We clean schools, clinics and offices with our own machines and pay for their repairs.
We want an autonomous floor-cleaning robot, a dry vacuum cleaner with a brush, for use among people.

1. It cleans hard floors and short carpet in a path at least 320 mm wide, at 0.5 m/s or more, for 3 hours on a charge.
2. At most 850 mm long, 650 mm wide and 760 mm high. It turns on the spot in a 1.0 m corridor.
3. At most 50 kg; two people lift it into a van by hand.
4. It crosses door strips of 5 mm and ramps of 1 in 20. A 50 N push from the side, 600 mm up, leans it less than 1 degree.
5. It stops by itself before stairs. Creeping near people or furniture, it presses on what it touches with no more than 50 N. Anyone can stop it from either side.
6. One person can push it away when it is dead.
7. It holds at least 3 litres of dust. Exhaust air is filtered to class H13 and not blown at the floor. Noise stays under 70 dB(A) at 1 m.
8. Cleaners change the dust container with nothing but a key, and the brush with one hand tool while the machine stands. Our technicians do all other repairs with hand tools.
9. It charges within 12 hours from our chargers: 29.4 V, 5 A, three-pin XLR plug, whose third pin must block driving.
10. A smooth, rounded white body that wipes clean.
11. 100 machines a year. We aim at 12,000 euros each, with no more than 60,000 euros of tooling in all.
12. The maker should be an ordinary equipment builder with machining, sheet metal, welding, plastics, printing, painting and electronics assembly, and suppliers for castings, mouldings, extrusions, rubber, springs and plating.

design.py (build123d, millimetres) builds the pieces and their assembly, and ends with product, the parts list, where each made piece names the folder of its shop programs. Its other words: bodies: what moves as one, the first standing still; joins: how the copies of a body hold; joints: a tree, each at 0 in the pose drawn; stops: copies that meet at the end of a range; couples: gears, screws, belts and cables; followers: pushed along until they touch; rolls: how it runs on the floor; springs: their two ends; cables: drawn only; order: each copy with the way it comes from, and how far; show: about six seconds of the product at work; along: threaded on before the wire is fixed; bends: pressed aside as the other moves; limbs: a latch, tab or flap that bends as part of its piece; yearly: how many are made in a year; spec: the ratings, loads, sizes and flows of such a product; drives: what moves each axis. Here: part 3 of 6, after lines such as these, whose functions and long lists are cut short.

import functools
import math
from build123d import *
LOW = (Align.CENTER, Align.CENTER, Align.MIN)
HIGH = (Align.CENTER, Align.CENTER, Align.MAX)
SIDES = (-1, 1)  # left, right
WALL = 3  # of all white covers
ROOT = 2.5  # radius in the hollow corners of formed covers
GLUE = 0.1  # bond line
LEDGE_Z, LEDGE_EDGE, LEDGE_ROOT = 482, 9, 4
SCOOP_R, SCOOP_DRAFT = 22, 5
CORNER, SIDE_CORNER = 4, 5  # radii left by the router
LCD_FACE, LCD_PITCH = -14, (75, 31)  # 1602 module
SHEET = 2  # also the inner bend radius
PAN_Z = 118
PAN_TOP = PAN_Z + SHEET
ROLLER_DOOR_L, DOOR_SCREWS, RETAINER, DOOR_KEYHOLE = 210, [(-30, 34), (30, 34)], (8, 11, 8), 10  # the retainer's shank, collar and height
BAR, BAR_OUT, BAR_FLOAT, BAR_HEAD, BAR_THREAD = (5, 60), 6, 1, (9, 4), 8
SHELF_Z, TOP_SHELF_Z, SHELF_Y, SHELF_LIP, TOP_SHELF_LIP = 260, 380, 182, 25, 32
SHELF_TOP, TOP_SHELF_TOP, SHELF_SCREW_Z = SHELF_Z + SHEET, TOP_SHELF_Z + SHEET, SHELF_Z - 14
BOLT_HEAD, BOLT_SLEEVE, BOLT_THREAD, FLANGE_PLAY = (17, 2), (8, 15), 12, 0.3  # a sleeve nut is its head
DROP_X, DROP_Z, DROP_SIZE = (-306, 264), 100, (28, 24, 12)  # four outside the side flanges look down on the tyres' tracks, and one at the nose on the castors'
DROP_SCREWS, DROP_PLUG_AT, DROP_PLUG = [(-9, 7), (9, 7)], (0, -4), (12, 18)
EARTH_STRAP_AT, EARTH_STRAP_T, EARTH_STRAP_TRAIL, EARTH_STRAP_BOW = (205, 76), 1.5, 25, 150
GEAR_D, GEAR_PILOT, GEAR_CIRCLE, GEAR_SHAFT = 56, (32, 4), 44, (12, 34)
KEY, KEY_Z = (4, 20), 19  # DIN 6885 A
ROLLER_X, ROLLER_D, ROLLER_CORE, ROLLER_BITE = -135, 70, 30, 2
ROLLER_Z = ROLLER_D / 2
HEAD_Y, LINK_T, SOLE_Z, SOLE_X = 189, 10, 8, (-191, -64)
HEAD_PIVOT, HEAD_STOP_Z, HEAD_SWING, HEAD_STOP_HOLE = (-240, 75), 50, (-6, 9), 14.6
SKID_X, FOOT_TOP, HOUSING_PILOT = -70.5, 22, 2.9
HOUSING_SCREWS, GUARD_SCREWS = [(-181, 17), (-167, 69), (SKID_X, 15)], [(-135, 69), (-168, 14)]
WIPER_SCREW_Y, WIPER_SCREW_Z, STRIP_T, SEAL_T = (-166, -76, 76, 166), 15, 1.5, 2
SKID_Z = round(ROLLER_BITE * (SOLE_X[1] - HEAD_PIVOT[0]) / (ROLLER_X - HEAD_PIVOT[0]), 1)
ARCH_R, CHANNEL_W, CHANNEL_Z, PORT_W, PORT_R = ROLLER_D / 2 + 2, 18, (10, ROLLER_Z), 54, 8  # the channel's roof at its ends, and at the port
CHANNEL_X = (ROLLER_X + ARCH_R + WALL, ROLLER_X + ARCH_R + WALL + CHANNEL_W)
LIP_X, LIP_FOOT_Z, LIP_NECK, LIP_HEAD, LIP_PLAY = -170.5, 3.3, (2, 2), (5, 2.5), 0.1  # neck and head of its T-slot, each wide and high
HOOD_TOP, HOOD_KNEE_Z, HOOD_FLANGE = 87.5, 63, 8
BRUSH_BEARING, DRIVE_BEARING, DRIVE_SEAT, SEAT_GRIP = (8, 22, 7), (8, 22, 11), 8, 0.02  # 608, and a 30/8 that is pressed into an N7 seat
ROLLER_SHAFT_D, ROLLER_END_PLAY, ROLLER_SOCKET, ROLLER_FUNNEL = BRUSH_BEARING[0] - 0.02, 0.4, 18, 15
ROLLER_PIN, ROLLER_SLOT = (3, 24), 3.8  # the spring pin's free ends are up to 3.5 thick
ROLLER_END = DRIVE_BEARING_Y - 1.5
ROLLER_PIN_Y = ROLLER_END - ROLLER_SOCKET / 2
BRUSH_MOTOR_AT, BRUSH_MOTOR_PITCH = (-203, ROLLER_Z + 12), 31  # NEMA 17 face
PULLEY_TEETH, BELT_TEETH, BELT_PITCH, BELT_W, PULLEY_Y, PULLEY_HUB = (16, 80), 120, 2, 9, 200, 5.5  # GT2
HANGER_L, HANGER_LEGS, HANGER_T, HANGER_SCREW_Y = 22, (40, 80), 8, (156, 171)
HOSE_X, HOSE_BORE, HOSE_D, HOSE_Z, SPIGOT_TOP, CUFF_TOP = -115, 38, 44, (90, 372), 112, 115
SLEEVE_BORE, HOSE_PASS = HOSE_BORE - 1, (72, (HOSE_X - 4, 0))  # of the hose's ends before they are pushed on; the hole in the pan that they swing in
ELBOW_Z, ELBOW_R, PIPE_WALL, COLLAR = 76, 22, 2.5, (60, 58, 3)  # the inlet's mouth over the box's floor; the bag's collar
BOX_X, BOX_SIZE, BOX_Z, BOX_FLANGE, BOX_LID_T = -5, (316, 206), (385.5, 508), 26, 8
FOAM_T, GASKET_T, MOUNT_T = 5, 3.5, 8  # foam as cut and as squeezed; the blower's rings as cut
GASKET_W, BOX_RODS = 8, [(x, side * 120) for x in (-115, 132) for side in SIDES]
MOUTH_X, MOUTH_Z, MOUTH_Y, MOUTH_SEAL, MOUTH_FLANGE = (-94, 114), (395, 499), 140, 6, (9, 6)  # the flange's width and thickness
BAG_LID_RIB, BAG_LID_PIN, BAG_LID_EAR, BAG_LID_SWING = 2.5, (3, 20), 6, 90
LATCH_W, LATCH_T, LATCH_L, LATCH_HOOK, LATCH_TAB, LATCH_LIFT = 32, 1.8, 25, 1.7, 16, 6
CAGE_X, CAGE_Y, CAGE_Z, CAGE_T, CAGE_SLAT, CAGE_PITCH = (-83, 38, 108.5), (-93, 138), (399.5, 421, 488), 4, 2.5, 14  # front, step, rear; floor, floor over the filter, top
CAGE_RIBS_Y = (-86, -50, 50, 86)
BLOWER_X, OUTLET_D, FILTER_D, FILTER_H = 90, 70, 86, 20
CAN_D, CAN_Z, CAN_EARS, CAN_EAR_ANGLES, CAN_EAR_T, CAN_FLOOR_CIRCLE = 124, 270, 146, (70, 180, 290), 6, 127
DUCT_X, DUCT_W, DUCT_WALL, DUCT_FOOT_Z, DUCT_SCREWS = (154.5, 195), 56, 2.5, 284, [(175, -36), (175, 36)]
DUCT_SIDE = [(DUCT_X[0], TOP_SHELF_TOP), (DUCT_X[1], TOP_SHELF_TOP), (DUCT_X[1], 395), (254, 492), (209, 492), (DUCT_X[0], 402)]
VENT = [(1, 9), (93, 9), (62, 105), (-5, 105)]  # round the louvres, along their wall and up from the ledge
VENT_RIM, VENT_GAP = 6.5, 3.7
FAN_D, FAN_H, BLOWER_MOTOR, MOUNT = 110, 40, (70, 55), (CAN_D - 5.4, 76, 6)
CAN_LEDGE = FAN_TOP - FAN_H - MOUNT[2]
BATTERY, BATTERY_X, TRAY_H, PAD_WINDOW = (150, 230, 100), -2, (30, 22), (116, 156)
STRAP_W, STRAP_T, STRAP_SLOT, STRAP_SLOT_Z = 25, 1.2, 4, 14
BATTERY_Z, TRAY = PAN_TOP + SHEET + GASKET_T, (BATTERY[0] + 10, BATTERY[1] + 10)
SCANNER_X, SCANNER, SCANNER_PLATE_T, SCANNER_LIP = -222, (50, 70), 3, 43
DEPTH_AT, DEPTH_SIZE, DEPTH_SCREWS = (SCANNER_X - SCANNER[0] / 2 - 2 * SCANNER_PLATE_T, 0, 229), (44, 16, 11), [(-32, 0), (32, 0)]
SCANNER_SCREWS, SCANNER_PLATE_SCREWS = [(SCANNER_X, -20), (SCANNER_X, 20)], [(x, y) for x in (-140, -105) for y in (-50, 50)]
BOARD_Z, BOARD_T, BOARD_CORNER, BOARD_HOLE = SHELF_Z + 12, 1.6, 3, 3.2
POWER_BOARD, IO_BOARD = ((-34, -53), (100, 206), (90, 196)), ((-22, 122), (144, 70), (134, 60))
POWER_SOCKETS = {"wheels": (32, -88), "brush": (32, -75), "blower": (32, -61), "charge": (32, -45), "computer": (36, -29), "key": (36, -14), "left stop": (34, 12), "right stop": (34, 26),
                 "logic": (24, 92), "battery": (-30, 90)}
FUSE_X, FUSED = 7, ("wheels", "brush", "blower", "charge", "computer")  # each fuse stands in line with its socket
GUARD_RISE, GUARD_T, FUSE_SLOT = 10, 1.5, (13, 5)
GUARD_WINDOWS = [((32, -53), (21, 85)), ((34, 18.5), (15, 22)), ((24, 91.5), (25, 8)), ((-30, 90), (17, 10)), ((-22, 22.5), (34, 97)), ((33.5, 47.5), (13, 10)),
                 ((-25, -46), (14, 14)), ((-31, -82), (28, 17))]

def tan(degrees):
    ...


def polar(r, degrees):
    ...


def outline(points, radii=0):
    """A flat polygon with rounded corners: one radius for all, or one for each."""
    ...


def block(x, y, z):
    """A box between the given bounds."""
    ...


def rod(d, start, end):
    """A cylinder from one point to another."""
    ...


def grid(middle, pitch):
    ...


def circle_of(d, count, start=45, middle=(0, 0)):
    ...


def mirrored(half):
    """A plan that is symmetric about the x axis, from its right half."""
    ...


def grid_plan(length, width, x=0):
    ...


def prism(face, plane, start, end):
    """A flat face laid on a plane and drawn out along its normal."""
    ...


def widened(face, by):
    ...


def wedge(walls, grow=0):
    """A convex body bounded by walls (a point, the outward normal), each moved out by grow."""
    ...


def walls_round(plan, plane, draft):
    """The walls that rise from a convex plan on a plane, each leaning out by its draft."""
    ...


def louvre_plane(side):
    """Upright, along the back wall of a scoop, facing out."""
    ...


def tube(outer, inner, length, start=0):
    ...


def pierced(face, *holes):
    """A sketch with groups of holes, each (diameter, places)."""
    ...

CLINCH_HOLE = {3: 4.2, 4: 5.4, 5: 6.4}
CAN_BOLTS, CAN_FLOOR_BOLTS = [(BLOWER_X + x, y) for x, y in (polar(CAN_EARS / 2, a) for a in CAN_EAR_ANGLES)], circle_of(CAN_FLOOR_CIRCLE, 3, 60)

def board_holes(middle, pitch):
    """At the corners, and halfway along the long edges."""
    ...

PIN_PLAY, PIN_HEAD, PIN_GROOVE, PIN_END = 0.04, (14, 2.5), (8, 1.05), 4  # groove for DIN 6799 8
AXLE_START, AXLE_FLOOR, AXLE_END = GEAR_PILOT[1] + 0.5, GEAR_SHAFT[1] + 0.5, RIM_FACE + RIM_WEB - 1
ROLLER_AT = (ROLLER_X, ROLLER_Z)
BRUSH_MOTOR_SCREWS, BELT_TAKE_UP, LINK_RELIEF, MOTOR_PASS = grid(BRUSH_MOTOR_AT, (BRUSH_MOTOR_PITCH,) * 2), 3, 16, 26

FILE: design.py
def make_head_hanger():
    """A length of angle, its corner on the x axis."""
    with BuildPart() as hanger:
        add(block((-HANGER_L / 2, HANGER_L / 2), (0, HANGER_LEGS[0]), (0, HANGER_T)))
        add(block((-HANGER_L / 2, HANGER_L / 2), (0, HANGER_T), (0, HANGER_LEGS[1])))
        add([rod(5, (0, HANGER_FACE - y, 0), (0, HANGER_FACE - y, HANGER_T)) for y in HANGER_SCREW_Y], mode=Mode.SUBTRACT)
        add([rod(6, (0, 0, PAN_Z - z), (0, HANGER_T, PAN_Z - z)) for z in (HEAD_PIVOT[1], HEAD_STOP_Z)], mode=Mode.SUBTRACT)
    return hanger.part


HANGER_FACE = HEAD_Y - 1.3


NOSE_HEEL = LIP_X + LIP_HEAD[0] / 2 + 2.5


def lip_section(foot, play=0):
    """The front lip from its foot up, or the T-slot that it is slid into."""
    neck, head, z = LIP_NECK[0] / 2 - play, LIP_HEAD[0] / 2 - play, SOLE_Z + LIP_NECK[1]
    half = [(neck, foot), (neck, z), (head, z), (head, z + LIP_HEAD[1] - 2 * play)]
    return outline([(LIP_X + x, v) for x, v in half + [(-x, v) for x, v in half[::-1]]], 0.5)


def housing_section():
    """An extrusion: an arch over the roller, a ramp with the lip's T-slot ahead of it, and the suction channel behind it."""
    (x0, x1), roof, boss = CHANNEL_X, CHANNEL_Z[1] + WALL, Vector(HOUSING_SCREWS[1]) - Vector(ROLLER_AT)
    feet = [(ROLLER_X - ARCH_R - WALL, SOLE_Z), (SOLE_X[0], 17), (SOLE_X[0], FOOT_TOP), (ROLLER_X, FOOT_TOP), (ROLLER_X, roof),
            (x1 + WALL, roof), (x1 + WALL, FOOT_TOP), (SOLE_X[1], FOOT_TOP), (SOLE_X[1], SOLE_Z)]
    with BuildSketch() as section:
        add(outline(feet))
        with Locations(ROLLER_AT):
            Circle(ARCH_R + WALL)
            with Locations(boss / 2):
                SlotCenterToCenter(boss.length, 8, rotation=math.degrees(math.atan2(boss.Y, boss.X)))
            Circle(ARCH_R, mode=Mode.SUBTRACT)
        for (a, b), top in (((NOSE_HEEL, x0 - WALL), ROLLER_Z), (CHANNEL_X, CHANNEL_Z[1]), (SOLE_X, SOLE_Z)):
            add(outline([(a, -10), (b, -10), (b, top), (a, top)]), mode=Mode.SUBTRACT)
        fillet([v for v in section.vertices() if math.dist((v.X, v.Y), (x0 - WALL, ROLLER_Z)) > 1 and math.dist((v.X, v.Y), HOUSING_SCREWS[1]) > 5], 1)
        add(lip_section(0), mode=Mode.SUBTRACT)
        fillet([v for v in section.vertices() if abs(v.X - LIP_X) < LIP_NECK[0] and v.Y < SOLE_Z + 0.1], 0.5)
    return section.face()


def housing_pilots():
    """Start, way and depth of the holes for tapping screws."""
    return ([((x, side * HEAD_Y, z), (0, -side, 0), 11) for x, z in HOUSING_SCREWS for side in SIDES]
            + [((SOLE_X[1], y, WIPER_SCREW_Z), (-1, 0, 0), 11) for y in WIPER_SCREW_Y])


def housing_port():
    return outline(grid_plan(CHANNEL_W - 1, PORT_W, sum(CHANNEL_X) / 2), PORT_R)


def make_brush_housing():
    with BuildPart() as housing:
        add(prism(housing_section(), Plane.XZ, -HEAD_Y, HEAD_Y))
        add(prism(housing_port(), Plane.XY, CHANNEL_Z[1] - 2, CHANNEL_Z[1] + 2 * WALL), mode=Mode.SUBTRACT)
        add([rod(HOUSING_PILOT, at, Vector(at) + Vector(along) * depth) for at, along, depth in housing_pilots()], mode=Mode.SUBTRACT)
    return housing.part


def make_hose_spigot():
    """Its hood is bonded over the housing's port, and leads the air over the arch to the hose."""
    x0, x1, foot, y = HOSE_X - HOSE_BORE / 2, CHANNEL_X[1], CHANNEL_Z[1] + WALL + GLUE, PORT_W / 2
    room = outline([(x0 + PIPE_WALL, 0), (x1, 0), (x1, HOOD_KNEE_Z), (HOSE_X + HOSE_BORE / 2 - PIPE_WALL, HOOD_TOP - PIPE_WALL), (x0 + PIPE_WALL, HOOD_TOP - PIPE_WALL)])
    shell = outline([(x0 - 1, foot), (x1 + WALL, foot), (x1 + WALL, HOOD_KNEE_Z + 1), (HOSE_X + HOSE_BORE / 2 + 1, HOOD_TOP), (x0 - 1, HOOD_TOP)])
    arch = lambda r, reach: rod(2 * r, (ROLLER_X, -reach, ROLLER_Z), (ROLLER_X, reach, ROLLER_Z))
    with BuildPart() as spigot:
        add([arch(ARCH_R + WALL + PIPE_WALL, y + HOOD_FLANGE), block((ROLLER_X, x1 + WALL), (-y - HOOD_FLANGE, y + HOOD_FLANGE), (foot, foot + PIPE_WALL))])
        add(block((x0 - HOOD_FLANGE, 0), (-HEAD_Y, HEAD_Y), (foot, HOOD_TOP)), mode=Mode.INTERSECT)
        add([prism(shell, Plane.XZ, -y - PIPE_WALL, y + PIPE_WALL), rod(HOSE_BORE, (HOSE_X, 0, HOOD_TOP), (HOSE_X, 0, SPIGOT_TOP))])
        chamfer(spigot.edges().sort_by(Axis.Z)[-1], 1)
        add([arch(ARCH_R + WALL + GLUE, HEAD_Y), prism(room, Plane.XZ, -y, y), rod(HOSE_BORE - 2 * PIPE_WALL, (HOSE_X, 0, HOOD_TOP - 2 * PIPE_WALL), (HOSE_X, 0, SPIGOT_TOP))], mode=Mode.SUBTRACT)
        add(rod(1.6, (CHANNEL_X[0], -HEAD_Y, foot), (CHANNEL_X[0], HEAD_Y, foot)), mode=Mode.SUBTRACT)  # clears the housing's fillet
    return spigot.part


def make_channel_wedge():
    """Bonded into one half of the channel, whose roof it slopes; x is along it."""
    (low, high), half, end = CHANNEL_Z, CHANNEL_W / 2 - GLUE, HEAD_Y - 0.3
    with BuildPart() as part:
        add(prism(outline([(PORT_W / 2, high - 1.5), (end, low), (end, high - GLUE), (PORT_W / 2, high - GLUE)]), Plane.XZ, -half, half))
        chamfer(part.faces().sort_by(Axis.Z)[-1].edges().filter_by(Axis.X), 1)
        add(prism(outline([(PORT_W, high - 3), (end - 2, low + 2.5), (end - 2, high), (PORT_W, high)]), Plane.XZ, 2.5 - half, half - 2.5), mode=Mode.SUBTRACT)
    return part.part


LIP_Y = HEAD_Y - 0.3


def make_front_lip():
    """A rubber profile. It stands 2 mm off the floor, and folds back for coarse dirt."""
    with BuildPart() as lip:
        add(prism(lip_section(LIP_FOOT_Z, LIP_PLAY), Plane.XZ, -LIP_Y, LIP_Y))
    return lip.part


def make_side_seal():
    """Closes one end of the arch down to the floor; y is up."""
    x0, x1, top = NOSE_HEEL + 0.5, CHANNEL_X[0] - WALL - 1.5, ROLLER_Z - ROLLER_CORE / 2 - 2
    with BuildPart() as seal:
        extrude(outline([(x0, ROLLER_BITE), (x1, ROLLER_BITE + 1), (x1, top), (x0, top)], 1), amount=SEAL_T)
    return seal.part


def strip(z0, thickness):
    with BuildPart() as part:
        extrude(pierced(outline([(-LIP_Y, z0), (LIP_Y, z0), (LIP_Y, FOOT_TOP), (-LIP_Y, FOOT_TOP)], 2), (4, [(y, WIPER_SCREW_Z) for y in WIPER_SCREW_Y])), amount=thickness)
    return part.part


def make_wiper():
    return strip(SKID_Z, SEAL_T)


def make_wiper_strip():
    return strip(SOLE_Z + 2, STRIP_T)


BELT_Y = PULLEY_Y + PULLEY_HUB + 1.5 + BELT_W / 2
SHAFT_Y = (ROLLER_END - ROLLER_SOCKET, BELT_Y + BELT_W / 2 + 1.5)


def make_roller_shaft():
    """A stub that stays in the left link; its cross pin drives the roller."""
    with BuildPart() as shaft:
        add(rod(ROLLER_SHAFT_D, (0, 0, SHAFT_Y[0]), (0, 0, SHAFT_Y[1])))
        add(rod(ROLLER_PIN[0], (-5, 0, ROLLER_PIN_Y), (5, 0, ROLLER_PIN_Y)), mode=Mode.SUBTRACT)
    return shaft.part


def make_belt_guard():
    """Open side on z = 0, with y up."""
    with BuildSketch() as room:
        with Locations(ROLLER_AT):
            Circle(28)
        with Locations(BRUSH_MOTOR_AT):
            Circle(9)
        make_hull()
    depth = SHAFT_Y[1] + 1.5 - HEAD_Y - LINK_T
    with BuildPart() as guard:
        extrude(widened(room.face(), 2), amount=depth + 2)
        add([rod(11, (*p, 0), (*p, 3)) for p in GUARD_SCREWS])
        extrude(room.face(), amount=depth, mode=Mode.SUBTRACT)
        add([rod(3.4, (*p, 0), (*p, 3)) for p in GUARD_SCREWS] + [rod(10, (*p, 0), (*p, 3.5)) for p in BRUSH_MOTOR_SCREWS], mode=Mode.SUBTRACT)
    return guard.part


# ---------------------------------------------------------------- dust box and blower
BOX_DEPTH, BOX_DRAFT = BOX_Z[1] - BOX_Z[0], 3


def box_body(depth):
    """The dust box as a solid on its flange, which runs on past the rim; its floor is upward, as it is formed."""
    walls, flange = walls_round(grid_plan(*BOX_SIZE), Plane.XY, -BOX_DRAFT), Plane.XY.offset(WALL - depth)
    with BuildPart() as body:
        add(wedge(walls + [((0, 0, BOX_DEPTH), (0, 0, 1)), ((0, 0, -depth), (0, 0, -1))], -depth))
        fillet([e for e in body.edges() if abs((e % 0.5).Z) > 0.9], 36 - depth)
        fillet(body.faces().sort_by(Axis.Z)[-1].edges(), 9 - depth)
        extrude(flange * widened(box_rim(), 4), amount=-8, taper=-10)
        fillet(body.faces().filter_by(Plane.XY).sort_by(Axis.Z)[1].inner_wires()[0].edges(), 2 * ROOT + depth)
    return body.part


def box_rim():
    return outline(grid_plan(BOX_SIZE[0] + 2 * BOX_FLANGE, BOX_SIZE[1] + 2 * BOX_FLANGE), 55)


BOX_ROD_HOLES = [(x - BOX_X, y) for x, y in BOX_RODS]
BOX_PORTS = [(HOSE_BORE + 0.4, (HOSE_X - BOX_X, 0)), (OUTLET_D, (BLOWER_X - BOX_X, 0))]
BOX_PLACE = Pos(BOX_X, 0, BOX_Z[1]) * Rot(180, 0, 0)
MOUTH = Plane((sum(MOUTH_X) / 2, MOUTH_Y, sum(MOUTH_Z) / 2), (-1, 0, 0), (0, 1, 0))  # the face that its gasket lies on, with y up
MOUTH_W, MOUTH_H, MOUTH_BACK = MOUTH_X[1] - MOUTH_X[0], MOUTH_Z[1] - MOUTH_Z[0], BOX_SIZE[1] / 2 - 15 - MOUTH_Y


def mouth_outline(grow=0):
    return outline(grid_plan(MOUTH_W + 2 * grow, MOUTH_H + 2 * grow), CORNER + grow)


def make_dust_box():
    with BuildPart() as box:
        extrude(pierced(box_rim(), (6.6, BOX_ROD_HOLES)), amount=BOX_DEPTH + 1)
        add(box_body(0), mode=Mode.INTERSECT)
        add(box_body(WALL), mode=Mode.SUBTRACT)
        add([rod(d, (*p, BOX_DEPTH - 2 * WALL), (*p, BOX_DEPTH)) for d, p in BOX_PORTS], mode=Mode.SUBTRACT)
        add(BOX_PLACE.inverse() * prism(mouth_outline(), MOUTH, MOUTH_BACK, 0), mode=Mode.SUBTRACT)
    return box.part


# in the mouth's plane
BAG_LID_HALF, BAG_LID_TOP, BAG_LID_KNUCKLE = MOUTH_W / 2 + MOUTH_FLANGE[0], MOUTH_H / 2 + MOUTH_FLANGE[0], 4.5
BAG_LID_AXIS = (-MOUTH_H / 2 - MOUTH_SEAL, GASKET_T + BAG_LID_KNUCKLE)
BAG_LID_OUT = BAG_LID_AXIS[1] + MOUTH.origin.Z + BAG_LID_AXIS[0] - TOP_SHELF_TOP
EAR_END, LATCH_Y, LATCH_FACE = BAG_LID_HALF + 0.5 + BAG_LID_EAR, BAG_LID_TOP + 3.3, -MOUTH_FLANGE[1] - 0.1
LATCH_ROOT = LATCH_FACE + LATCH_L


def along_bag_hinge(d, start, end):
    return rod(d, (start, *BAG_LID_AXIS), (end, *BAG_LID_AXIS))


def make_box_mouth():
    """Bonded round the opening in the box's wall. Its flange has the bag lid's hinge below, and above a ramped bar for the latch."""
    (wide, thick), (v, n), foot = MOUTH_FLANGE, BAG_LID_AXIS, BAG_LID_AXIS[0] - BAG_LID_KNUCKLE
    wall = Plane((0, BOX_SIZE[1] / 2, BOX_Z[1]), z_dir=(0, 1, -tan(BOX_DRAFT))).offset(WALL)
    with BuildPart() as mouth:
        extrude(outline([(-EAR_END, foot), (EAR_END, foot), (EAR_END, v + 12), (BAG_LID_HALF, v + 20), (BAG_LID_HALF, BAG_LID_TOP), (-BAG_LID_HALF, BAG_LID_TOP),
                         (-BAG_LID_HALF, v + 20), (-EAR_END, v + 12)], [0, 0, 0, 0, CORNER + wide, CORNER + wide, 0, 0]), amount=-thick)
        ear = outline([(foot, 0), (v + 12, 0), (v + BAG_LID_KNUCKLE - 1, n + BAG_LID_KNUCKLE), (foot, n + BAG_LID_KNUCKLE)], [0, 0, 3, 4])
        add([prism(ear, Plane.YZ, start, start + BAG_LID_EAR) for start in (-EAR_END, EAR_END - BAG_LID_EAR)])
        add(prism(outline([(BAG_LID_TOP, 0), (LATCH_Y - 0.3, 1.5 - thick), (LATCH_Y - 0.3, -thick), (BAG_LID_TOP, -thick)]), Plane.YZ, -LATCH_W / 2 - 2, LATCH_W / 2 + 2))
        extrude(mouth_outline(WALL), amount=MOUTH_BACK)
        pad = outline([(-BAG_LID_HALF, -MOUTH_H / 2 - WALL), (BAG_LID_HALF, -MOUTH_H / 2 - WALL), (BAG_LID_HALF, MOUTH_H / 2 + WALL), (-BAG_LID_HALF, MOUTH_H / 2 + WALL)], CORNER + WALL)
        add(prism(pad, Plane.XY, MOUTH_BACK, 0).split(Plane(MOUTH.location.inverse() * wall.location), Keep.BOTTOM))
        add(MOUTH.location.inverse() * BOX_PLACE * box_body(-2 * GLUE), mode=Mode.SUBTRACT)
        extrude(mouth_outline(), amount=MOUTH_BACK, mode=Mode.SUBTRACT)
        add(along_bag_hinge(BAG_LID_PIN[0] + 0.3, -EAR_END, EAR_END), mode=Mode.SUBTRACT)
    return mouth.part


def make_mouth_gasket():
    with BuildPart() as gasket:
        extrude(mouth_outline(MOUTH_SEAL), amount=FOAM_T)
        extrude(mouth_outline(), amount=FOAM_T, mode=Mode.SUBTRACT)
    return gasket.part


def make_bag_lid():
    """Ribbed against the vacuum, which presses it shut. A pull on the tab lifts its sprung hook; it then folds down onto the shelf, as a tray for the bag."""
    x, (v, n), rib, w, top = BAG_LID_HALF, BAG_LID_AXIS, BAG_LID_RIB, LATCH_W / 2, LATCH_Y + LATCH_T
    plan = outline([(-x, v), (x, v), (x, BAG_LID_TOP), (-x, BAG_LID_TOP)], [0, 0, CORNER + MOUTH_FLANGE[0], CORNER + MOUTH_FLANGE[0]])
    latch = [(BAG_LID_TOP - 20, BAG_LID_OUT - 1), (BAG_LID_TOP - 6, LATCH_ROOT + 3), (top, LATCH_ROOT + 3), (top, LATCH_FACE), (top + LATCH_TAB, LATCH_FACE), (top + LATCH_TAB, LATCH_FACE - 3),
             (LATCH_Y, LATCH_FACE - 3), (LATCH_Y - 0.3 - LATCH_HOOK, LATCH_FACE - 0.5), (LATCH_Y - 0.3 - LATCH_HOOK, LATCH_FACE), (LATCH_Y, LATCH_FACE), (LATCH_Y, LATCH_ROOT),
             (BAG_LID_TOP - 1, LATCH_ROOT), (BAG_LID_TOP - 1, BAG_LID_OUT - 1)]
    with BuildPart() as lid:
        extrude(Plane.XY.offset(GASKET_T) * plan, amount=BAG_LID_OUT - GASKET_T)
        with BuildSketch(Plane.XY.offset(GASKET_T + WALL)):
            with Locations((0, (v + BAG_LID_KNUCKLE + BAG_LID_TOP - rib) / 2)):
                width, height = (2 * x - rib) / 5, (BAG_LID_TOP - v - BAG_LID_KNUCKLE) / 2
                with GridLocations(width, height, 5, 2):
                    Rectangle(width - rib, height - rib)
            add(widened(plan, -rib), mode=Mode.INTERSECT)
        extrude(amount=BAG_LID_OUT, mode=Mode.SUBTRACT)
        add([along_bag_hinge(2 * BAG_LID_KNUCKLE, -x, x), prism(outline(latch, [0, 0, 2, 1.5, 0, 0, 0, 0, 0, 0, 1.5, 1.5, 0]), Plane.YZ, -w, w)])
        add([along_bag_hinge(BAG_LID_PIN[0] + GLUE, side * x, side * (EAR_END - BAG_LID_PIN[1])) for side in SIDES], mode=Mode.SUBTRACT)
    return lid.part


def make_box_lid():
    with BuildPart() as lid:
        extrude(pierced(box_rim(), (6.6, BOX_ROD_HOLES)), amount=BOX_LID_T)
    return lid.part


def make_lid_gasket():
    """Narrow, so that the hand nuts can squeeze it."""
    seat = outline(grid_plan(BOX_SIZE[0] + 10, BOX_SIZE[1] + 10), 41)
    with BuildPart() as gasket:
        extrude(widened(seat, GASKET_W), amount=FOAM_T)
        extrude(seat, amount=FOAM_T, mode=Mode.SUBTRACT)
    return gasket.part


def make_floor_gasket():
    """Runs under the box's walls and round the hose, so that the vacuum pulls the box onto the shelf."""
    seat = outline(grid_plan(BOX_SIZE[0] - 30, BOX_SIZE[1] - 34, BOX_X), 26)
    with BuildPart() as gasket:
        extrude(pierced(seat, (HOSE_D + 4, [(HOSE_X, 0)])), amount=FOAM_T)
        extrude(pierced(widened(seat, -GASKET_W), (HOSE_D + 4 + 2 * GASKET_W, [(HOSE_X, 0)])), amount=FOAM_T, mode=Mode.SUBTRACT)
    return gasket.part


BOX_FLOOR = BOX_Z[0] + WALL
COLLAR_X = ELBOW_R + WALL


def elbow(d):
    """Up from the hose, and round to the rear."""
    knee = ELBOW_Z - ELBOW_R
    with BuildPart() as run:
        with BuildSketch(Plane.XY.offset(knee)):
            Circle(d / 2)
        revolve(axis=Axis((ELBOW_R, 0, knee), (0, 1, 0)), revolution_arc=90)
        add([rod(d, (0, 0, HOSE_Z[1] - 26 - BOX_FLOOR), (0, 0, knee)), rod(d, (ELBOW_R, 0, ELBOW_Z), (COLLAR_X, 0, ELBOW_Z))])
    return run.part


def make_inlet_pipe():
    """Bonded through the box's floor. The hose goes on below; the bag's collar slides in from the right between flared rails, above all the dirt."""
    (width, height, thick), flare = COLLAR, 10
    y, z, front = width / 2, height / 2 + 0.3, COLLAR_X + thick
    rails = lambda inset, open_by: mirrored([(-y + inset, z - inset), (y, z - inset), (y + flare, z - inset + open_by)])
    across = Plane((0, 0, ELBOW_Z), (0, 1, 0), (1, 0, 0))
    with BuildPart() as pipe:
        add(elbow(HOSE_BORE))
        chamfer(pipe.edges().sort_by(Axis.Z)[0], 1)
        Cylinder(26, WALL, align=LOW)
        add(prism(outline(mirrored([(-y - WALL, z + WALL), (y, z + WALL), (y + flare, z + 2 * WALL)])), across, ELBOW_R, front + WALL))
        add([prism(outline(rails(0, WALL)), across, COLLAR_X, front), prism(outline(rails(4, 4 + WALL)), across, COLLAR_X, front + WALL)], mode=Mode.SUBTRACT)
        add(elbow(HOSE_BORE - 2 * PIPE_WALL), mode=Mode.SUBTRACT)
    return pipe.part

def make_filter_seat():
    """The wall on its left carries that corner of the cage, where legs could not pass the filter."""
    with BuildPart() as seat:
        with BuildSketch():
            Circle(FILTER_D / 2 + 6)
            Circle(FILTER_D / 2 + 2, mode=Mode.SUBTRACT)
            Polygon((0, 0), polar(FILTER_D, 240), polar(FILTER_D, 300), align=None, mode=Mode.INTERSECT)
        extrude(amount=CAGE_Z[1] - CAGE_T - BOX_FLOOR)
        Cylinder(FILTER_D / 2 + 2.5, 14, align=LOW)
        with Locations((0, 0, WALL)):
            Cylinder(FILTER_D / 2, 14, align=LOW, mode=Mode.SUBTRACT)
        Hole(OUTLET_D / 2)
        with PolarLocations(0, 3, angular_range=180):
            Box(OUTLET_D + 4, WALL, WALL, align=LOW)
    return seat.part


def cage_line(grow=0):
    """The faces that the bag lies on, from the front to the top of the rear fence; or a line that lies so far behind them."""
    (x0, x1, x2), (z0, z1, z2) = CAGE_X, CAGE_Z
    return [(x0, z0 - grow), (x1 + grow, z0 - grow), (x1 + grow, z1 - grow), (x2 + grow, z1 - grow), (x2 + grow, z2)]


def make_bag_cage():
    """A slatted floor and two fences hold the bag off the box and off the filter, so that the air leaves through all its faces. Lifted over the mouth's sill, it draws out."""
    (x0, x1, x2), (y0, y1), (z0, z1, z2), t, slat = CAGE_X, CAGE_Y, CAGE_Z, CAGE_T, CAGE_SLAT
    band = outline(cage_line() + cage_line(t)[::-1])
    low, high = ([start + k * (end - start) / count for k in range(count + 1)] for start, end, count in
                 ((x0, x1, round((x1 - x0) / CAGE_PITCH)), (x1, x2 - slat, round((x2 - x1) / CAGE_PITCH))))
    floor = [(x, z0) for x in low] + [(x, z1) for x in high]
    legs = [(x, y, z0) for x in (x0, (x0 + x1) / 2, x1) for y in CAGE_RIBS_Y] + [(x2, y, z1) for y in CAGE_RIBS_Y[2:]]
    with BuildPart() as cage:
        add([prism(band, Plane.XZ, -y - t / 2, -y + t / 2) for y in CAGE_RIBS_Y])
        add(prism(band, Plane.XZ, -y1, slat - y1))
        add([block((x, x + t), (y - t / 2, y + t / 2), (BOX_FLOOR, z)) for x, y, z in legs])
        add([block((x, x + slat), (y0, y1), (z - t, z)) for x, z in floor])
        add([block((x2, x2 + t), (y0, y1), (z2 - k * CAGE_PITCH - slat, z2 - k * CAGE_PITCH)) for k in range(round((z2 - z1) / CAGE_PITCH))])
        add([block((x, x + slat), (y0, y0 + t), (z, z2)) for x, z in floor[:len(low) - 1] + floor[len(low):]] + [block((x0, x2), (y0, y0 + t), (z2 - slat, z2))])
    return cage.part


BLOWER_LEAD_Z = CAN_LEDGE - 24


def make_silencer_can():
    """Hangs under the top shelf and holds the blower between two foam rings. The air leaves by the chimney at its rear."""
    x0, x1, y = DUCT_X[0] - BLOWER_X, DUCT_X[1] - BLOWER_X, DUCT_W / 2
    with BuildPart() as can:
        add([rod(CAN_D, (0, 0, CAN_Z), (0, 0, TOP_SHELF_Z)), block((0, x1), (-y, y), (DUCT_FOOT_Z, TOP_SHELF_Z))])
        with BuildSketch(Plane.XY.offset(TOP_SHELF_Z)):
            with Locations(*[Rot(0, 0, a) * Pos(CAN_EARS / 2 - 6, 0) for a in CAN_EAR_ANGLES]):
                SlotOverall(28, 16)
        extrude(amount=-CAN_EAR_T)
        add([rod(8, (*p, CAN_Z), (*p, CAN_Z + 16)) for p in CAN_FLOOR_BOLTS])
        add([rod(CAN_D - 5, (0, 0, a), (0, 0, b)) for a, b in ((CAN_Z, CAN_LEDGE - 4), (CAN_LEDGE, TOP_SHELF_Z))], mode=Mode.SUBTRACT)
        add(rod(MOUNT[1], (0, 0, CAN_Z), (0, 0, TOP_SHELF_Z)), mode=Mode.SUBTRACT)
        add([block((start, x1 - DUCT_WALL), (DUCT_WALL - y, y - DUCT_WALL), (DUCT_FOOT_Z + DUCT_WALL, top)) for start, top in ((0, CAN_LEDGE - 4), (x0 + DUCT_WALL, TOP_SHELF_Z))], mode=Mode.SUBTRACT)
        add([rod(4.5, (x - BLOWER_X, v, TOP_SHELF_Z - CAN_EAR_T), (x - BLOWER_X, v, TOP_SHELF_Z)) for x, v in CAN_BOLTS], mode=Mode.SUBTRACT)
        add([rod(2.7, (*p, CAN_Z), (*p, CAN_Z + 13)) for p in CAN_FLOOR_BOLTS], mode=Mode.SUBTRACT)
        add(rod(7, (0, 0, BLOWER_LEAD_Z), (-CAN_D, 0, BLOWER_LEAD_Z)), mode=Mode.SUBTRACT)
    return can.part


def make_blower_mount():
    return tube(*MOUNT[:2], MOUNT_T)


LINER = (CAN_D - 5, CAN_D - 21, CAN_LEDGE - 4 - CAN_Z)
LINER_HOLES = [(8, 180, BLOWER_LEAD_Z - CAN_Z), (36, -8, 40), (36, 8, 40)]  # diameter, bearing, height: for the blower's lead, and toward the chimney


def make_silencer_liner():
    with BuildPart() as liner:
        add(tube(*LINER))
        add([rod(d, (0, 0, z), (*polar(CAN_D, a), z)) for d, a, z in LINER_HOLES], mode=Mode.SUBTRACT)
    return liner.part


def make_can_floor():
    with BuildPart() as floor:
        extrude(pierced(Face(Wire.make_circle(CAN_FLOOR_CIRCLE / 2 + 5)), (4, CAN_FLOOR_BOLTS)), amount=SHEET)
    return floor.part


def vent_plane(side):
    """The duct's mouth, parallel to a scoop's back wall. x runs to the rear and y up, so that the right one faces in."""
    wall = louvre_plane(side)
    out = (wall.z_dir + Vector(0, 0, tan(SCOOP_DRAFT))).normalized()
    return Plane(wall.origin + Vector(0, 0, LEDGE_Z) - out * (WALL + VENT_GAP), wall.x_dir * -side, out * -side)


def vent_outline(inset=0):
    return widened(outline(VENT, VENT_RIM + 2), -inset)


def vent_head(inset, short=0):
    """The outline drawn across from one mouth to the other."""
    bar = Solid.extrude(Pos(0, -20, 0) * (vent_plane(-1) * vent_outline(inset)), (0, 280, 0))
    return bar.split(vent_plane(-1).offset(-short), Keep.BOTTOM).split(vent_plane(1).offset(short), Keep.TOP)


def make_exhaust_duct():
    """Leads the blower's air to both sets of louvres. The scoops' drafted walls close on its gaskets as the dome is set down."""
    y, foot = DUCT_W / 2, TOP_SHELF_TOP
    bore = [(x + way * DUCT_WALL, z) for (x, z), way in zip(DUCT_SIDE, (1, -1, -1, -1, 1, 1))]
    with BuildPart() as duct:
        add([vent_head(0), prism(outline(DUCT_SIDE), Plane.XZ, -y, y)])
        with BuildSketch(Plane.XY.offset(foot)):
            with Locations((DUCT_SCREWS[0][0], 0)):
                RectangleRounded(22, 2 * DUCT_SCREWS[1][1] + 14, 6)
        extrude(amount=CAN_EAR_T)
        add([vent_head(DUCT_WALL, DUCT_WALL), vent_head(VENT_RIM)], mode=Mode.SUBTRACT)
        add(prism(outline(bore[:4] + [(x, z + 10) for x, z in bore[3:5]] + bore[4:]), Plane.XZ, DUCT_WALL - y, y - DUCT_WALL), mode=Mode.SUBTRACT)
        add([rod(4.5, (*p, foot), (*p, foot + CAN_EAR_T)) for p in DUCT_SCREWS], mode=Mode.SUBTRACT)
    return duct.part


def make_vent_gasket():
    """Of the softest foam, so that the dome's weight closes it."""
    with BuildPart() as gasket:
        extrude(vent_outline(), amount=FOAM_T)
        extrude(vent_outline(VENT_RIM), amount=FOAM_T, mode=Mode.SUBTRACT)
    return gasket.part


# ---------------------------------------------------------------- circuit boards, bare
def board(size, pitch):
    with BuildPart() as part:
        extrude(pierced(outline(grid_plan(*size), BOARD_CORNER), (BOARD_HOLE, board_holes((0, 0), pitch))), amount=BOARD_T)
    return part.part


def make_power_board():
    return board(*POWER_BOARD[1:])


def make_board_guard():
    _, size, pitch = POWER_BOARD
    with BuildPart() as guard:
        with BuildSketch():
            add(pierced(outline(grid_plan(*size), BOARD_CORNER), (BOARD_HOLE, board_holes((0, 0), pitch))))
            for middle, window in GUARD_WINDOWS + [((FUSE_X, POWER_SOCKETS[name][1]), FUSE_SLOT) for name in FUSED]:
                with Locations(middle):
                    RectangleRounded(*window, 1, mode=Mode.SUBTRACT)
        extrude(amount=GUARD_T)
    return guard.part


def make_io_board():
    return board(*IO_BOARD[1:])


# ---------------------------------------------------------------- standard parts
CAP_HEAD, BUTTON_HEAD, NUT = {3: 5.5, 4: 7, 5: 8.5, 6: 10}, {4: 7.6, 5: 9.5, 8: 14}, {6: (10, 5.2), 8: (13, 6.8)}  # ISO 4762, 7380, 4032
CLINCH_BODY = {3: (6.3, 1.5), 4: (7.9, 2), 5: (8.7, 2)}
INNER_RING = {8: 12.5, 20: 23.8}


def screw(d, length, head, height, socket):
    with BuildPart() as part:
        Cylinder(head / 2, height, align=LOW)
        fillet(part.edges().sort_by(Axis.Z)[-1], height / 5 if height >= d * 0.9 else height * 0.7)
        Cylinder(d / 2, length, align=HIGH)
        with BuildSketch(Plane.XY.offset(height)):
            RegularPolygon(socket / 2, 6, major_radius=False)
        extrude(amount=-height / 2, mode=Mode.SUBTRACT)
    return part.part


def cap_screw(d, length):
    return screw(d, length, CAP_HEAD[d], d, 0.8 * d)


def button_screw(d, length):
    return screw(d, length, BUTTON_HEAD[d], 0.55 * d, 0.6 * d)


def tapping_screw(d, length):
    return screw(d, length, 1.9 * d, 0.83 * d, 0.6 * d)


def hexagon_nut(d, across, height):
    with BuildPart() as nut:
        with BuildSketch():
            RegularPolygon(across / 2, 6, major_radius=False)
            Circle(d / 2, mode=Mode.SUBTRACT)
        extrude(amount=height)
    return nut.part


def stepped(bore, *steps):
    """A turned shape from its steps, each (diameter, from, to)."""
    with BuildPart() as part:
        add([rod(d, (0, 0, a), (0, 0, b)) for d, a, b in steps])
        if bore:
            Cylinder(bore / 2, 1000, mode=Mode.SUBTRACT)
    return part.part


def clinch_nut(d):
    return stepped(d, (CLINCH_BODY[d][0], 0, CLINCH_BODY[d][1]), (CLINCH_HOLE[d], -0.9, 0))


def insert():
    return tube(5, 4, 8, -8)


def flanged_bush(bore, flange_d):
    """The flange's inner face on z = 0."""
    return stepped(bore + 0.05, (flange_d, 0, 1), (bore + 2, -9, 0))


def grommet(hole, bore, outer):
    """Pushed in from above, its lip first."""
    with BuildPart() as ring:
        add(stepped(0, (outer, SHEET, SHEET + 2)))
        fillet(ring.edges().filter_by(GeomType.CIRCLE), 0.8)
        Cone(hole / 2 - 1, hole / 2 + 1, 2.5, align=HIGH)
        Cylinder(hole / 2, SHEET, align=LOW)
        Hole(bore / 2)
    return ring.part


def inner_ring(bearing):
    return tube(INNER_RING[bearing[0]], bearing[0], bearing[2])


def outer_ring(bearing):
    return tube(bearing[1], INNER_RING[bearing[0]] + 0.2, bearing[2])


def make_e_clip():
    with BuildPart() as clip:
        add(tube(16, PIN_GROOVE[0], 1))
        Box(16, 6.6, 3, align=(Align.MIN, Align.CENTER, Align.CENTER), mode=Mode.SUBTRACT)
    return clip.part


def make_shoulder_screw():
    """ISO 7379, 8 x 12."""
    return stepped(0, (13, 12, 17.5), (8, 0, 12), (4.6, -2.6, 0), (6, -11, -2.6))


def make_guide_bar():
    """A shoulder screw, its head's face on z = 0."""
    d, length = BAR
    return stepped(0, (BAR_HEAD[0], 0, BAR_HEAD[1]), (d, -length, 0), (3, -length - 1, -length), (4, -length - BAR_THREAD, -length - 1))


DOOR_SCREW_L = 17


def make_door_screw_retainer():
    shank, collar, height = RETAINER
    return stepped(5.2, (shank, 0.1 - SHEET, 0), (collar, 0, height))


def make_thumb_screw():
    with BuildPart() as screw:
        add(stepped(0, (4, -12, 0), (8, 0, 6), (16, 6, 9.5)))
        with PolarLocations(8.2, 24):
            Cylinder(0.6, 10, align=LOW, mode=Mode.SUBTRACT)
    return screw.part


def make_guard_standoff():
    d, across, stud, undercut = 3, 5.5, 6, 0.75
    with BuildPart() as standoff:
        Cylinder(0.59 * across, GUARD_RISE, align=LOW)
        chamfer(standoff.edges().filter_by(GeomType.CIRCLE), 0.08 * across)
        with BuildSketch():
            RegularPolygon(across / 2, 6, major_radius=False, rotation=30)
        extrude(amount=GUARD_RISE, mode=Mode.INTERSECT)
        add(rod(d, (0, 0, GUARD_RISE - stud), (0, 0, GUARD_RISE)), mode=Mode.SUBTRACT)
        add(stepped(0, (d, -stud, -undercut), (2.35, -undercut, 0)))
        chamfer(standoff.edges().group_by(Axis.Z)[0], 0.3)
    return standoff.part


def make_sleeve_nut():
    with BuildPart() as nut:
        add(screw(BOLT_SLEEVE[0], BOLT_SLEEVE[1], *BOLT_HEAD, 4))
        add(rod(6, (0, 0, -BOLT_SLEEVE[1]), (0, 0, BOLT_THREAD - BOLT_SLEEVE[1])), mode=Mode.SUBTRACT)
    return nut.part


def key_slot(x):
    return Plane((x, 0, KEY_Z), (0, 0, 1), (1, 0, 0)) * SlotOverall(KEY[1], KEY[0], mode=Mode.PRIVATE)


KEY_FLOOR = GEAR_SHAFT[0] / 2 - 2.5


def make_shaft_key():
    seat = key_slot(KEY_FLOOR)
    with BuildPart() as key:
        extrude(seat, amount=KEY[0])
    return key.part


# ---------------------------------------------------------------- bought units
GEAR_L, GEAR_LEAD, GEAR_RELEASE, GEAR_JOURNAL = 165, (GEAR_D / 2 + 8, -72), (GEAR_D / 2 + 8, -134), 17


def make_gearmotor_case():
    """From the face back: reducer, motor, brake, encoder."""
    with BuildPart() as case:
        add(stepped(0, (GEAR_PILOT[0], 0, GEAR_PILOT[1]), (GEAR_D, -60, 0), (GEAR_D - 3, -62, -60), (GEAR_D, -120, -62), (GEAR_D - 4, -148, -120), (GEAR_D - 10, -GEAR_L, -148)))
        add([rod(d, (0, 0, z), (x, 0, z)) for d, (x, z) in ((12, GEAR_LEAD), (8, GEAR_RELEASE))])
        add([rod(27, (0, 0, 1), (0, 0, 5)), rod(GEAR_JOURNAL + 0.1, (0, 0, -20), (0, 0, 5))], mode=Mode.SUBTRACT)
        add([rod(5, (*p, 0), (*p, -13)) for p in circle_of(GEAR_CIRCLE, 4)], mode=Mode.SUBTRACT)
    return case.part


def make_gearmotor_shaft():
    seat = key_slot(KEY_FLOOR)
    with BuildPart() as shaft:
        add(rod(GEAR_SHAFT[0], (0, 0, -19.9), (0, 0, GEAR_SHAFT[1])))
        chamfer(shaft.edges().sort_by(Axis.Z)[-1], 0.5)
        add(rod(GEAR_JOURNAL, (0, 0, -19.9), (0, 0, AXLE_START)))
        extrude(seat, amount=KEY[0], mode=Mode.SUBTRACT)
        add(rod(5, (0, 0, GEAR_SHAFT[1]), (0, 0, GEAR_SHAFT[1] - 13)), mode=Mode.SUBTRACT)
    return shaft.part


BRUSH_MOTOR, BRUSH_MOTOR_SHAFT = (42, 80), 5


def make_brush_motor_case():
    with BuildPart() as case:
        Box(BRUSH_MOTOR[0], BRUSH_MOTOR[0], BRUSH_MOTOR[1], align=HIGH)
        chamfer(case.edges().filter_by(Axis.Z), 4)
        Cylinder(11, 2, align=LOW)
        Cylinder(BRUSH_MOTOR_SHAFT / 2 + 0.05, 40, mode=Mode.SUBTRACT)
        with GridLocations(BRUSH_MOTOR_PITCH, BRUSH_MOTOR_PITCH, 2, 2):
            Cylinder(1.5, 7, align=HIGH, mode=Mode.SUBTRACT)
    return case.part


def make_brush_motor_shaft():
    return stepped(0, (BRUSH_MOTOR_SHAFT, -19.9, SHAFT_Y[1] - HEAD_Y))


PITCH_R, BELT_LAND, BELT_BACK, TOOTH = [n * BELT_PITCH / (2 * math.pi) for n in PULLEY_TEETH], 0.25, 0.38, 0.75
PULLEY_BORE, PULLEY_HUB_D = (BRUSH_MOTOR_SHAFT, BRUSH_BEARING[0]), (13, 16)


def pulley(k):
    """The hub's end on z = 0; the set screw points along x."""
    r, face = PITCH_R[k] - BELT_LAND, PULLEY_HUB + 1
    with BuildPart() as part:
        with BuildSketch(Plane.XY.offset(face)):
            Circle(r)
            with PolarLocations(r - TOOTH / 3, PULLEY_TEETH[k]):
                Circle(TOOTH * 0.8, mode=Mode.SUBTRACT)
        extrude(amount=BELT_W + 1)
        add(stepped(0, (PULLEY_HUB_D[k], 0, PULLEY_HUB), (2 * r + 2.6, PULLEY_HUB, face), (2 * r + 2.6, face + BELT_W + 1, face + BELT_W + 2)))
        Hole(PULLEY_BORE[k] / 2)
        add(rod(3, (0, 0, PULLEY_HUB / 2), (PULLEY_HUB_D[k], 0, PULLEY_HUB / 2)), mode=Mode.SUBTRACT)
    return part.part


BELT_SPAN = math.dist(BRUSH_MOTOR_AT, ROLLER_AT)


def belt_point(s, h):
    """The point that lies s along the loop and h outside the pitch line; the small pulley is at the origin, the large one on x."""
    r1, r2 = PITCH_R
    a = math.asin((r2 - r1) / BELT_SPAN)
    run, wrap = BELT_SPAN * math.cos(a), r2 * (math.pi + 2 * a)
    if s < run:
        return s * math.cos(a) - (r1 + h) * math.sin(a), s * math.sin(a) + (r1 + h) * math.cos(a)
    if s < run + wrap:
        t = math.pi / 2 + a - (s - run) / r2
        return BELT_SPAN + (r2 + h) * math.cos(t), (r2 + h) * math.sin(t)
    if s < 2 * run + wrap:
        x, y = belt_point(2 * run + wrap - s, h)
        return x, -y
    t = -math.pi / 2 - a - (s - 2 * run - wrap) / r1
    return (r1 + h) * math.cos(t), (r1 + h) * math.sin(t)


def make_belt():
    tooth = [(-0.65, 0), (-0.3, 0.6), (0.3, 0.6), (0.65, 0)]
    with BuildPart() as belt:
        with BuildSketch():
            Circle(PITCH_R[0] + BELT_BACK)
            with Locations((BELT_SPAN, 0)):
                Circle(PITCH_R[1] + BELT_BACK)
            make_hull()
            add(outline([belt_point((k + 0.5) * BELT_PITCH + u, -BELT_LAND - h) for k in range(BELT_TEETH) for u, h in tooth]), mode=Mode.SUBTRACT)
        extrude(amount=BELT_W / 2, both=True)
    return belt.part


BRISTLE_ROWS, BRISTLE_Y, BRISTLE_TWIST = 4, 180, 90


def make_roller_brush():
    """Four rows of bristles in a chevron that sweeps toward the middle. A funnel and a flared slot find the drive shaft and its pin; the other end has a steel journal."""
    with BuildSketch() as rows:
        with PolarLocations(0, BRISTLE_ROWS // 2, 45, 180):
            SlotOverall(ROLLER_D, 4)
    half = Solid.extrude_linear_with_rotation(rows.face(), (0, 0, 0), (0, 0, BRISTLE_Y), BRISTLE_TWIST)
    bore, flare = BRUSH_BEARING[0] + 0.06, 4
    slot = [(ROLLER_SLOT / 2, ROLLER_PIN_Y - ROLLER_PIN[0]), (ROLLER_SLOT / 2, ROLLER_END - flare), (ROLLER_SLOT / 2 + flare, ROLLER_END)]
    with BuildPart() as brush:
        add([half, half.mirror(Plane.XY)])
        Cylinder(ROLLER_CORE / 2, 2 * ROLLER_END)
        add(stepped(0, (12, ROLLER_END_PLAY - HEAD_Y, 0), (ROLLER_SHAFT_D, -HEAD_Y - BRUSH_BEARING[2], 0)))
        chamfer(brush.edges().sort_by(Axis.Z)[0], 1.5)
        add(rod(bore, (0, 0, SHAFT_Y[0] - ROLLER_END_PLAY), (0, 0, ROLLER_END)), mode=Mode.SUBTRACT)
        with Locations((0, 0, ROLLER_END)):
            Cone(bore / 2, ROLLER_FUNNEL / 2, flare, align=HIGH, mode=Mode.SUBTRACT)
        add(prism(outline(slot + [(-y, z) for y, z in slot[::-1]]), Plane.YZ, -ROLLER_CORE / 2 - 1, ROLLER_CORE / 2 + 1), mode=Mode.SUBTRACT)
    return brush.part


def make_blower_case():
    """The fan's inlet on z = 0; the air leaves through the motor's frame."""
    d, length = BLOWER_MOTOR
    with BuildPart() as case:
        add(stepped(0, (FAN_D, -FAN_H, 0), (d, -FAN_H - length, -FAN_H)))
        add(stepped(0, (38, -2, 0), (FAN_D - 4, 4 - FAN_H, -2), (d - 6, 14 - FAN_H - length, 4 - FAN_H)), mode=Mode.SUBTRACT)
        with Locations((0, 0, -FAN_H - 26)):
            with PolarLocations(0, 2, 45, 180):
                Box(d + 2, 26, 22, mode=Mode.SUBTRACT)
        add(stepped(8.1, (42, 14 - FAN_H - length, 10 - FAN_H)))
    return case.part


def make_blower_impeller():
    with BuildPart() as impeller:
        add(stepped(0, (FAN_D - 18, -20, -18), (8, 15 - FAN_H - BLOWER_MOTOR[1], -10)))
        with Locations((0, 0, -18)):
            with PolarLocations(30, 9):
                Box(30, 1, 12, rotation=(0, 0, 35), align=LOW)
        add(tube(FAN_D - 18, 38, 1, -6))
    return impeller.part


def make_hose():
    return tube(HOSE_D, SLEEVE_BORE, HOSE_Z[1] - CUFF_TOP)


def make_hose_cuff():
    return tube(HOSE_D, SLEEVE_BORE, CUFF_TOP - HOSE_Z[0])


def make_hose_clip():
    with BuildPart() as clip:
        add(tube(HOSE_D + 1.6, HOSE_D, 9))
        add(rod(8, (-10, HOSE_D / 2 + 4.3, 4.5), (10, HOSE_D / 2 + 4.3, 4.5)))
    return clip.part


BAG_X = (HOSE_X + COLLAR_X + COLLAR[2] + WALL + 2, CAGE_X[2])


def bag_body(depth):
    (x0, x1), top, (y0, y1) = BAG_X, MOUTH_Z[1] - 2, (CAGE_Y[0] + CAGE_T, CAGE_Y[1])
    side = outline([(x0 - 5, CAGE_Z[0]), *cage_line()[1:3], (x1 + 5, CAGE_Z[1]), (x1 + 5, top), (x0 - 5, top)], [0, 8, 0, 0, 0, 0])
    plan = outline([(x0, y0 + 0.5), (x1 - 0.5, y0 + 0.5), (x1 - 0.5, y1), (x0, y1)], 12)
    return prism(widened(side, -depth), Plane.XZ, -y1 - 5, 5 - y0) & prism(widened(plan, -depth), Plane.XY, 0, top)


def make_dust_bag():
    (width, height, thick), x, z = COLLAR, HOSE_X + COLLAR_X, BOX_FLOOR + ELBOW_Z
    with BuildPart() as bag:
        add(bag_body(0))
        add([block((x, x + thick), (-width / 2, width / 2), (z - height / 2, z + height / 2)), rod(HOSE_BORE + 6, (x, 0, z), (BAG_X[0] + 1, 0, z))])
        add([bag_body(1), rod(HOSE_BORE - 4, (x, 0, z), (BAG_X[0] + 2, 0, z))], mode=Mode.SUBTRACT)
    return bag.part


BATTERY_LEAD, BATTERY_HANDLE = (45, 78), (-44, 22, 94, 30)  # on the left face: the socket; the handle's place, its ends and its reach


def make_battery():
    (x, low, high, reach), face = BATTERY_HANDLE, -BATTERY[1] / 2
    with BuildPart() as pack:
        Box(*BATTERY, align=LOW)
        fillet(pack.edges(), 5)
        with Locations((BATTERY_LEAD[0], face, BATTERY_LEAD[1])):
            Box(18, 8, 11)
        for inset, mode in ((0, Mode.ADD), (4, Mode.SUBTRACT)):
            loop = [(face, low + inset), (face - reach + inset, low + inset), (face - reach + inset, high - inset), (face, high - inset)]
            add(prism(outline(loop, [0, 12 - inset, 12 - inset, 0]), Plane.YZ, x - 9, x + 9), mode=mode)
    return pack.part


def make_battery_strap():
    """Webbing along the pack, with a loop through each end of the tray. Its cam buckle is on the left face, right behind the cover."""
    y, wall, top = BATTERY[1] / 2, TRAY[1] / 2, BATTERY_Z + BATTERY[2] - PAN_TOP
    bar, knee = STRAP_SLOT_Z + STRAP_SLOT / 2, TRAY_H[1] + 16
    half = [(y + STRAP_T, top + STRAP_T), (y + STRAP_T, knee), (wall + STRAP_T, TRAY_H[1] + 1), (wall + STRAP_T, bar - STRAP_T),
            (wall - SHEET - STRAP_T, bar - STRAP_T), (wall - SHEET - STRAP_T, TRAY_H[1]), (y, knee), (y, top)]
    radii = [5 + STRAP_T, 0, 0, 1, 1, 0, 0, 5]
    with BuildPart() as strap:
        add(prism(outline(half + [(-u, z) for u, z in half[::-1]], radii + radii[::-1]), Plane.YZ, -STRAP_W / 2, STRAP_W / 2))
        add([block((-STRAP_W, STRAP_W), (side * (wall - SHEET), side * wall), (bar, TRAY_H[1])) for side in SIDES], mode=Mode.SUBTRACT)
        with Locations((0, -y - STRAP_T - 4, top - 36)):
            Box(STRAP_W + 6, 8, 34)
    return strap.part


EAR_T = 2


def boxed_unit(unit, hole, fins=0):
    """A case on a base plate with four ears, and a row of sockets on its lid's -x edge."""
    _, (length, width, height), pitch = unit
    with BuildPart() as case:
        Box(length, width, height, align=LOW)
        fillet(case.edges().filter_by(Axis.Z), 2)
        extrude(pierced(outline(grid_plan(max(length, pitch[0] + 9), max(width, pitch[1] + 9)), 2), (hole, grid((0, 0), pitch))), amount=EAR_T)
        if fins:
            with Locations((8, 0, height)):
                with GridLocations(6, 0, fins, 1):
                    Box(3.5, width, 16, mode=Mode.SUBTRACT)
        with Locations((7 - length / 2, 0, height)):
            Box(9, width - 10, 4, align=LOW)
    return case.part


def make_scanner():
    """Hangs by its base, which lies on z = 0."""
    side, height = SCANNER
    with BuildPart() as scanner:
        Box(side, side, 32, align=HIGH)
        fillet(scanner.edges().filter_by(Axis.Z), 3)
        with Locations((0, 0, -32)):
            Cone(side / 2 - 5, side / 2 - 2, height - 32, align=HIGH)
        add([rod(3, (0, y, 0), (0, y, -7)) for _, y in SCANNER_SCREWS], mode=Mode.SUBTRACT)
    return scanner.part


def make_drop_sensor():
    """Lies on the flange with y up and looks down. Its plug passes through the flange, and the corner's bumper switches branch from it."""
    length, height, thick = DROP_SIZE
    with BuildPart() as sensor:
        Box(*DROP_SIZE, align=LOW)
        with Locations(DROP_PLUG_AT):
            Cylinder(DROP_PLUG[0] / 2, DROP_PLUG[1], align=HIGH)
        add([rod(3.4, (*p, 0), (*p, thick)) for p in DROP_SCREWS], mode=Mode.SUBTRACT)
        add([rod(7, (side * length / 4, -height / 2, thick / 2), (side * length / 4, 1 - height / 2, thick / 2)) for side in SIDES], mode=Mode.SUBTRACT)  # lenses
    return sensor.part


def make_depth_sensor():
    """Its back on z = 0, with y up. The sloping face looks down over the deck, for what lies under the scanner's plane."""
    width, height, thick = DEPTH_SIZE
    with BuildPart() as sensor:
        add(prism(outline([(-height / 2, 0), (height / 2, 0), (height / 2, thick), (1, thick), (-height / 2, thick - 5)]), Plane.YZ, -width / 2, width / 2))
        extrude(pierced(outline(grid_plan(2 * DEPTH_SCREWS[1][0] + 10, 10), 2), (3.4, DEPTH_SCREWS)), amount=EAR_T)
    return sensor.part


def make_earth_strap():
    """Longer than the pan is high: it bows to the rear, and its end presses on the floor."""
    t, bow = EARTH_STRAP_T, EARTH_STRAP_BOW
    back = [(10, 0), (10, -PAN_Z / 2), (10 + EARTH_STRAP_TRAIL, -PAN_Z)]
    front = [(x - t, min(z, -t)) for x, z in back[::-1]]
    with BuildPart() as strap:
        add(prism(outline([(-8, -t), (-8, 0), *back, *front], [0, 0, 0, bow, 0, 0, bow, 0]), Plane.XZ, -6, 6))
        Hole(2.2)
    return strap.part


def make_keypad():
    with BuildPart() as pad:
        extrude(outline(grid_plan(96, 40), 3), amount=1)
        with GridLocations(22, 18, 4, 2):
            Box(16, 13, 1.5, align=LOW)
    return pad.part


LCD_T = 1.6


def make_display():
    """1602 module, the board's front on z = 0."""
    with BuildPart() as module:
        extrude(pierced(outline(grid_plan(80, 36)), (2.5, grid((0, 0), LCD_PITCH))), amount=-LCD_T)
        Box(71.3, 24.3, 7.6, align=LOW)
        with Locations((0, 5, -LCD_T)):
            Box(42, 19, 6, align=HIGH)  # I2C backpack
    return module.part


def make_key_switch_body():
    with BuildPart() as body:
        Cylinder(14.5, 3, align=LOW)
        chamfer(body.edges().sort_by(Axis.Z)[-1], 1.5)
        add(stepped(0, (22, -16, 0), (19, -32, -16)))
        Cylinder(7.6, 24, mode=Mode.SUBTRACT)
    return body.part


def make_key_switch_barrel():
    with BuildPart() as barrel:
        add(rod(15, (0, 0, -11.9), (0, 0, 2.5)))
        Box(2, 8, 16, rotation=(0, 0, 45), mode=Mode.SUBTRACT)
    return barrel.part


STOP_HEAD, STOP_RISE, STOP_TRAVEL, STOP_DEPTH = (40, 7, 3), 38, 5, 47  # the head's diameter, rim and crown; latched, 5 mm of the rim stand above the ledge


def make_stop_body():
    with BuildPart() as body:
        add(stepped(0, (29.5, 0, 11), (22, -13, 0)))
        with Locations((0, 0, 11)):
            Cylinder(9.2, 2 * STOP_TRAVEL + 2, mode=Mode.SUBTRACT)
    return body.part
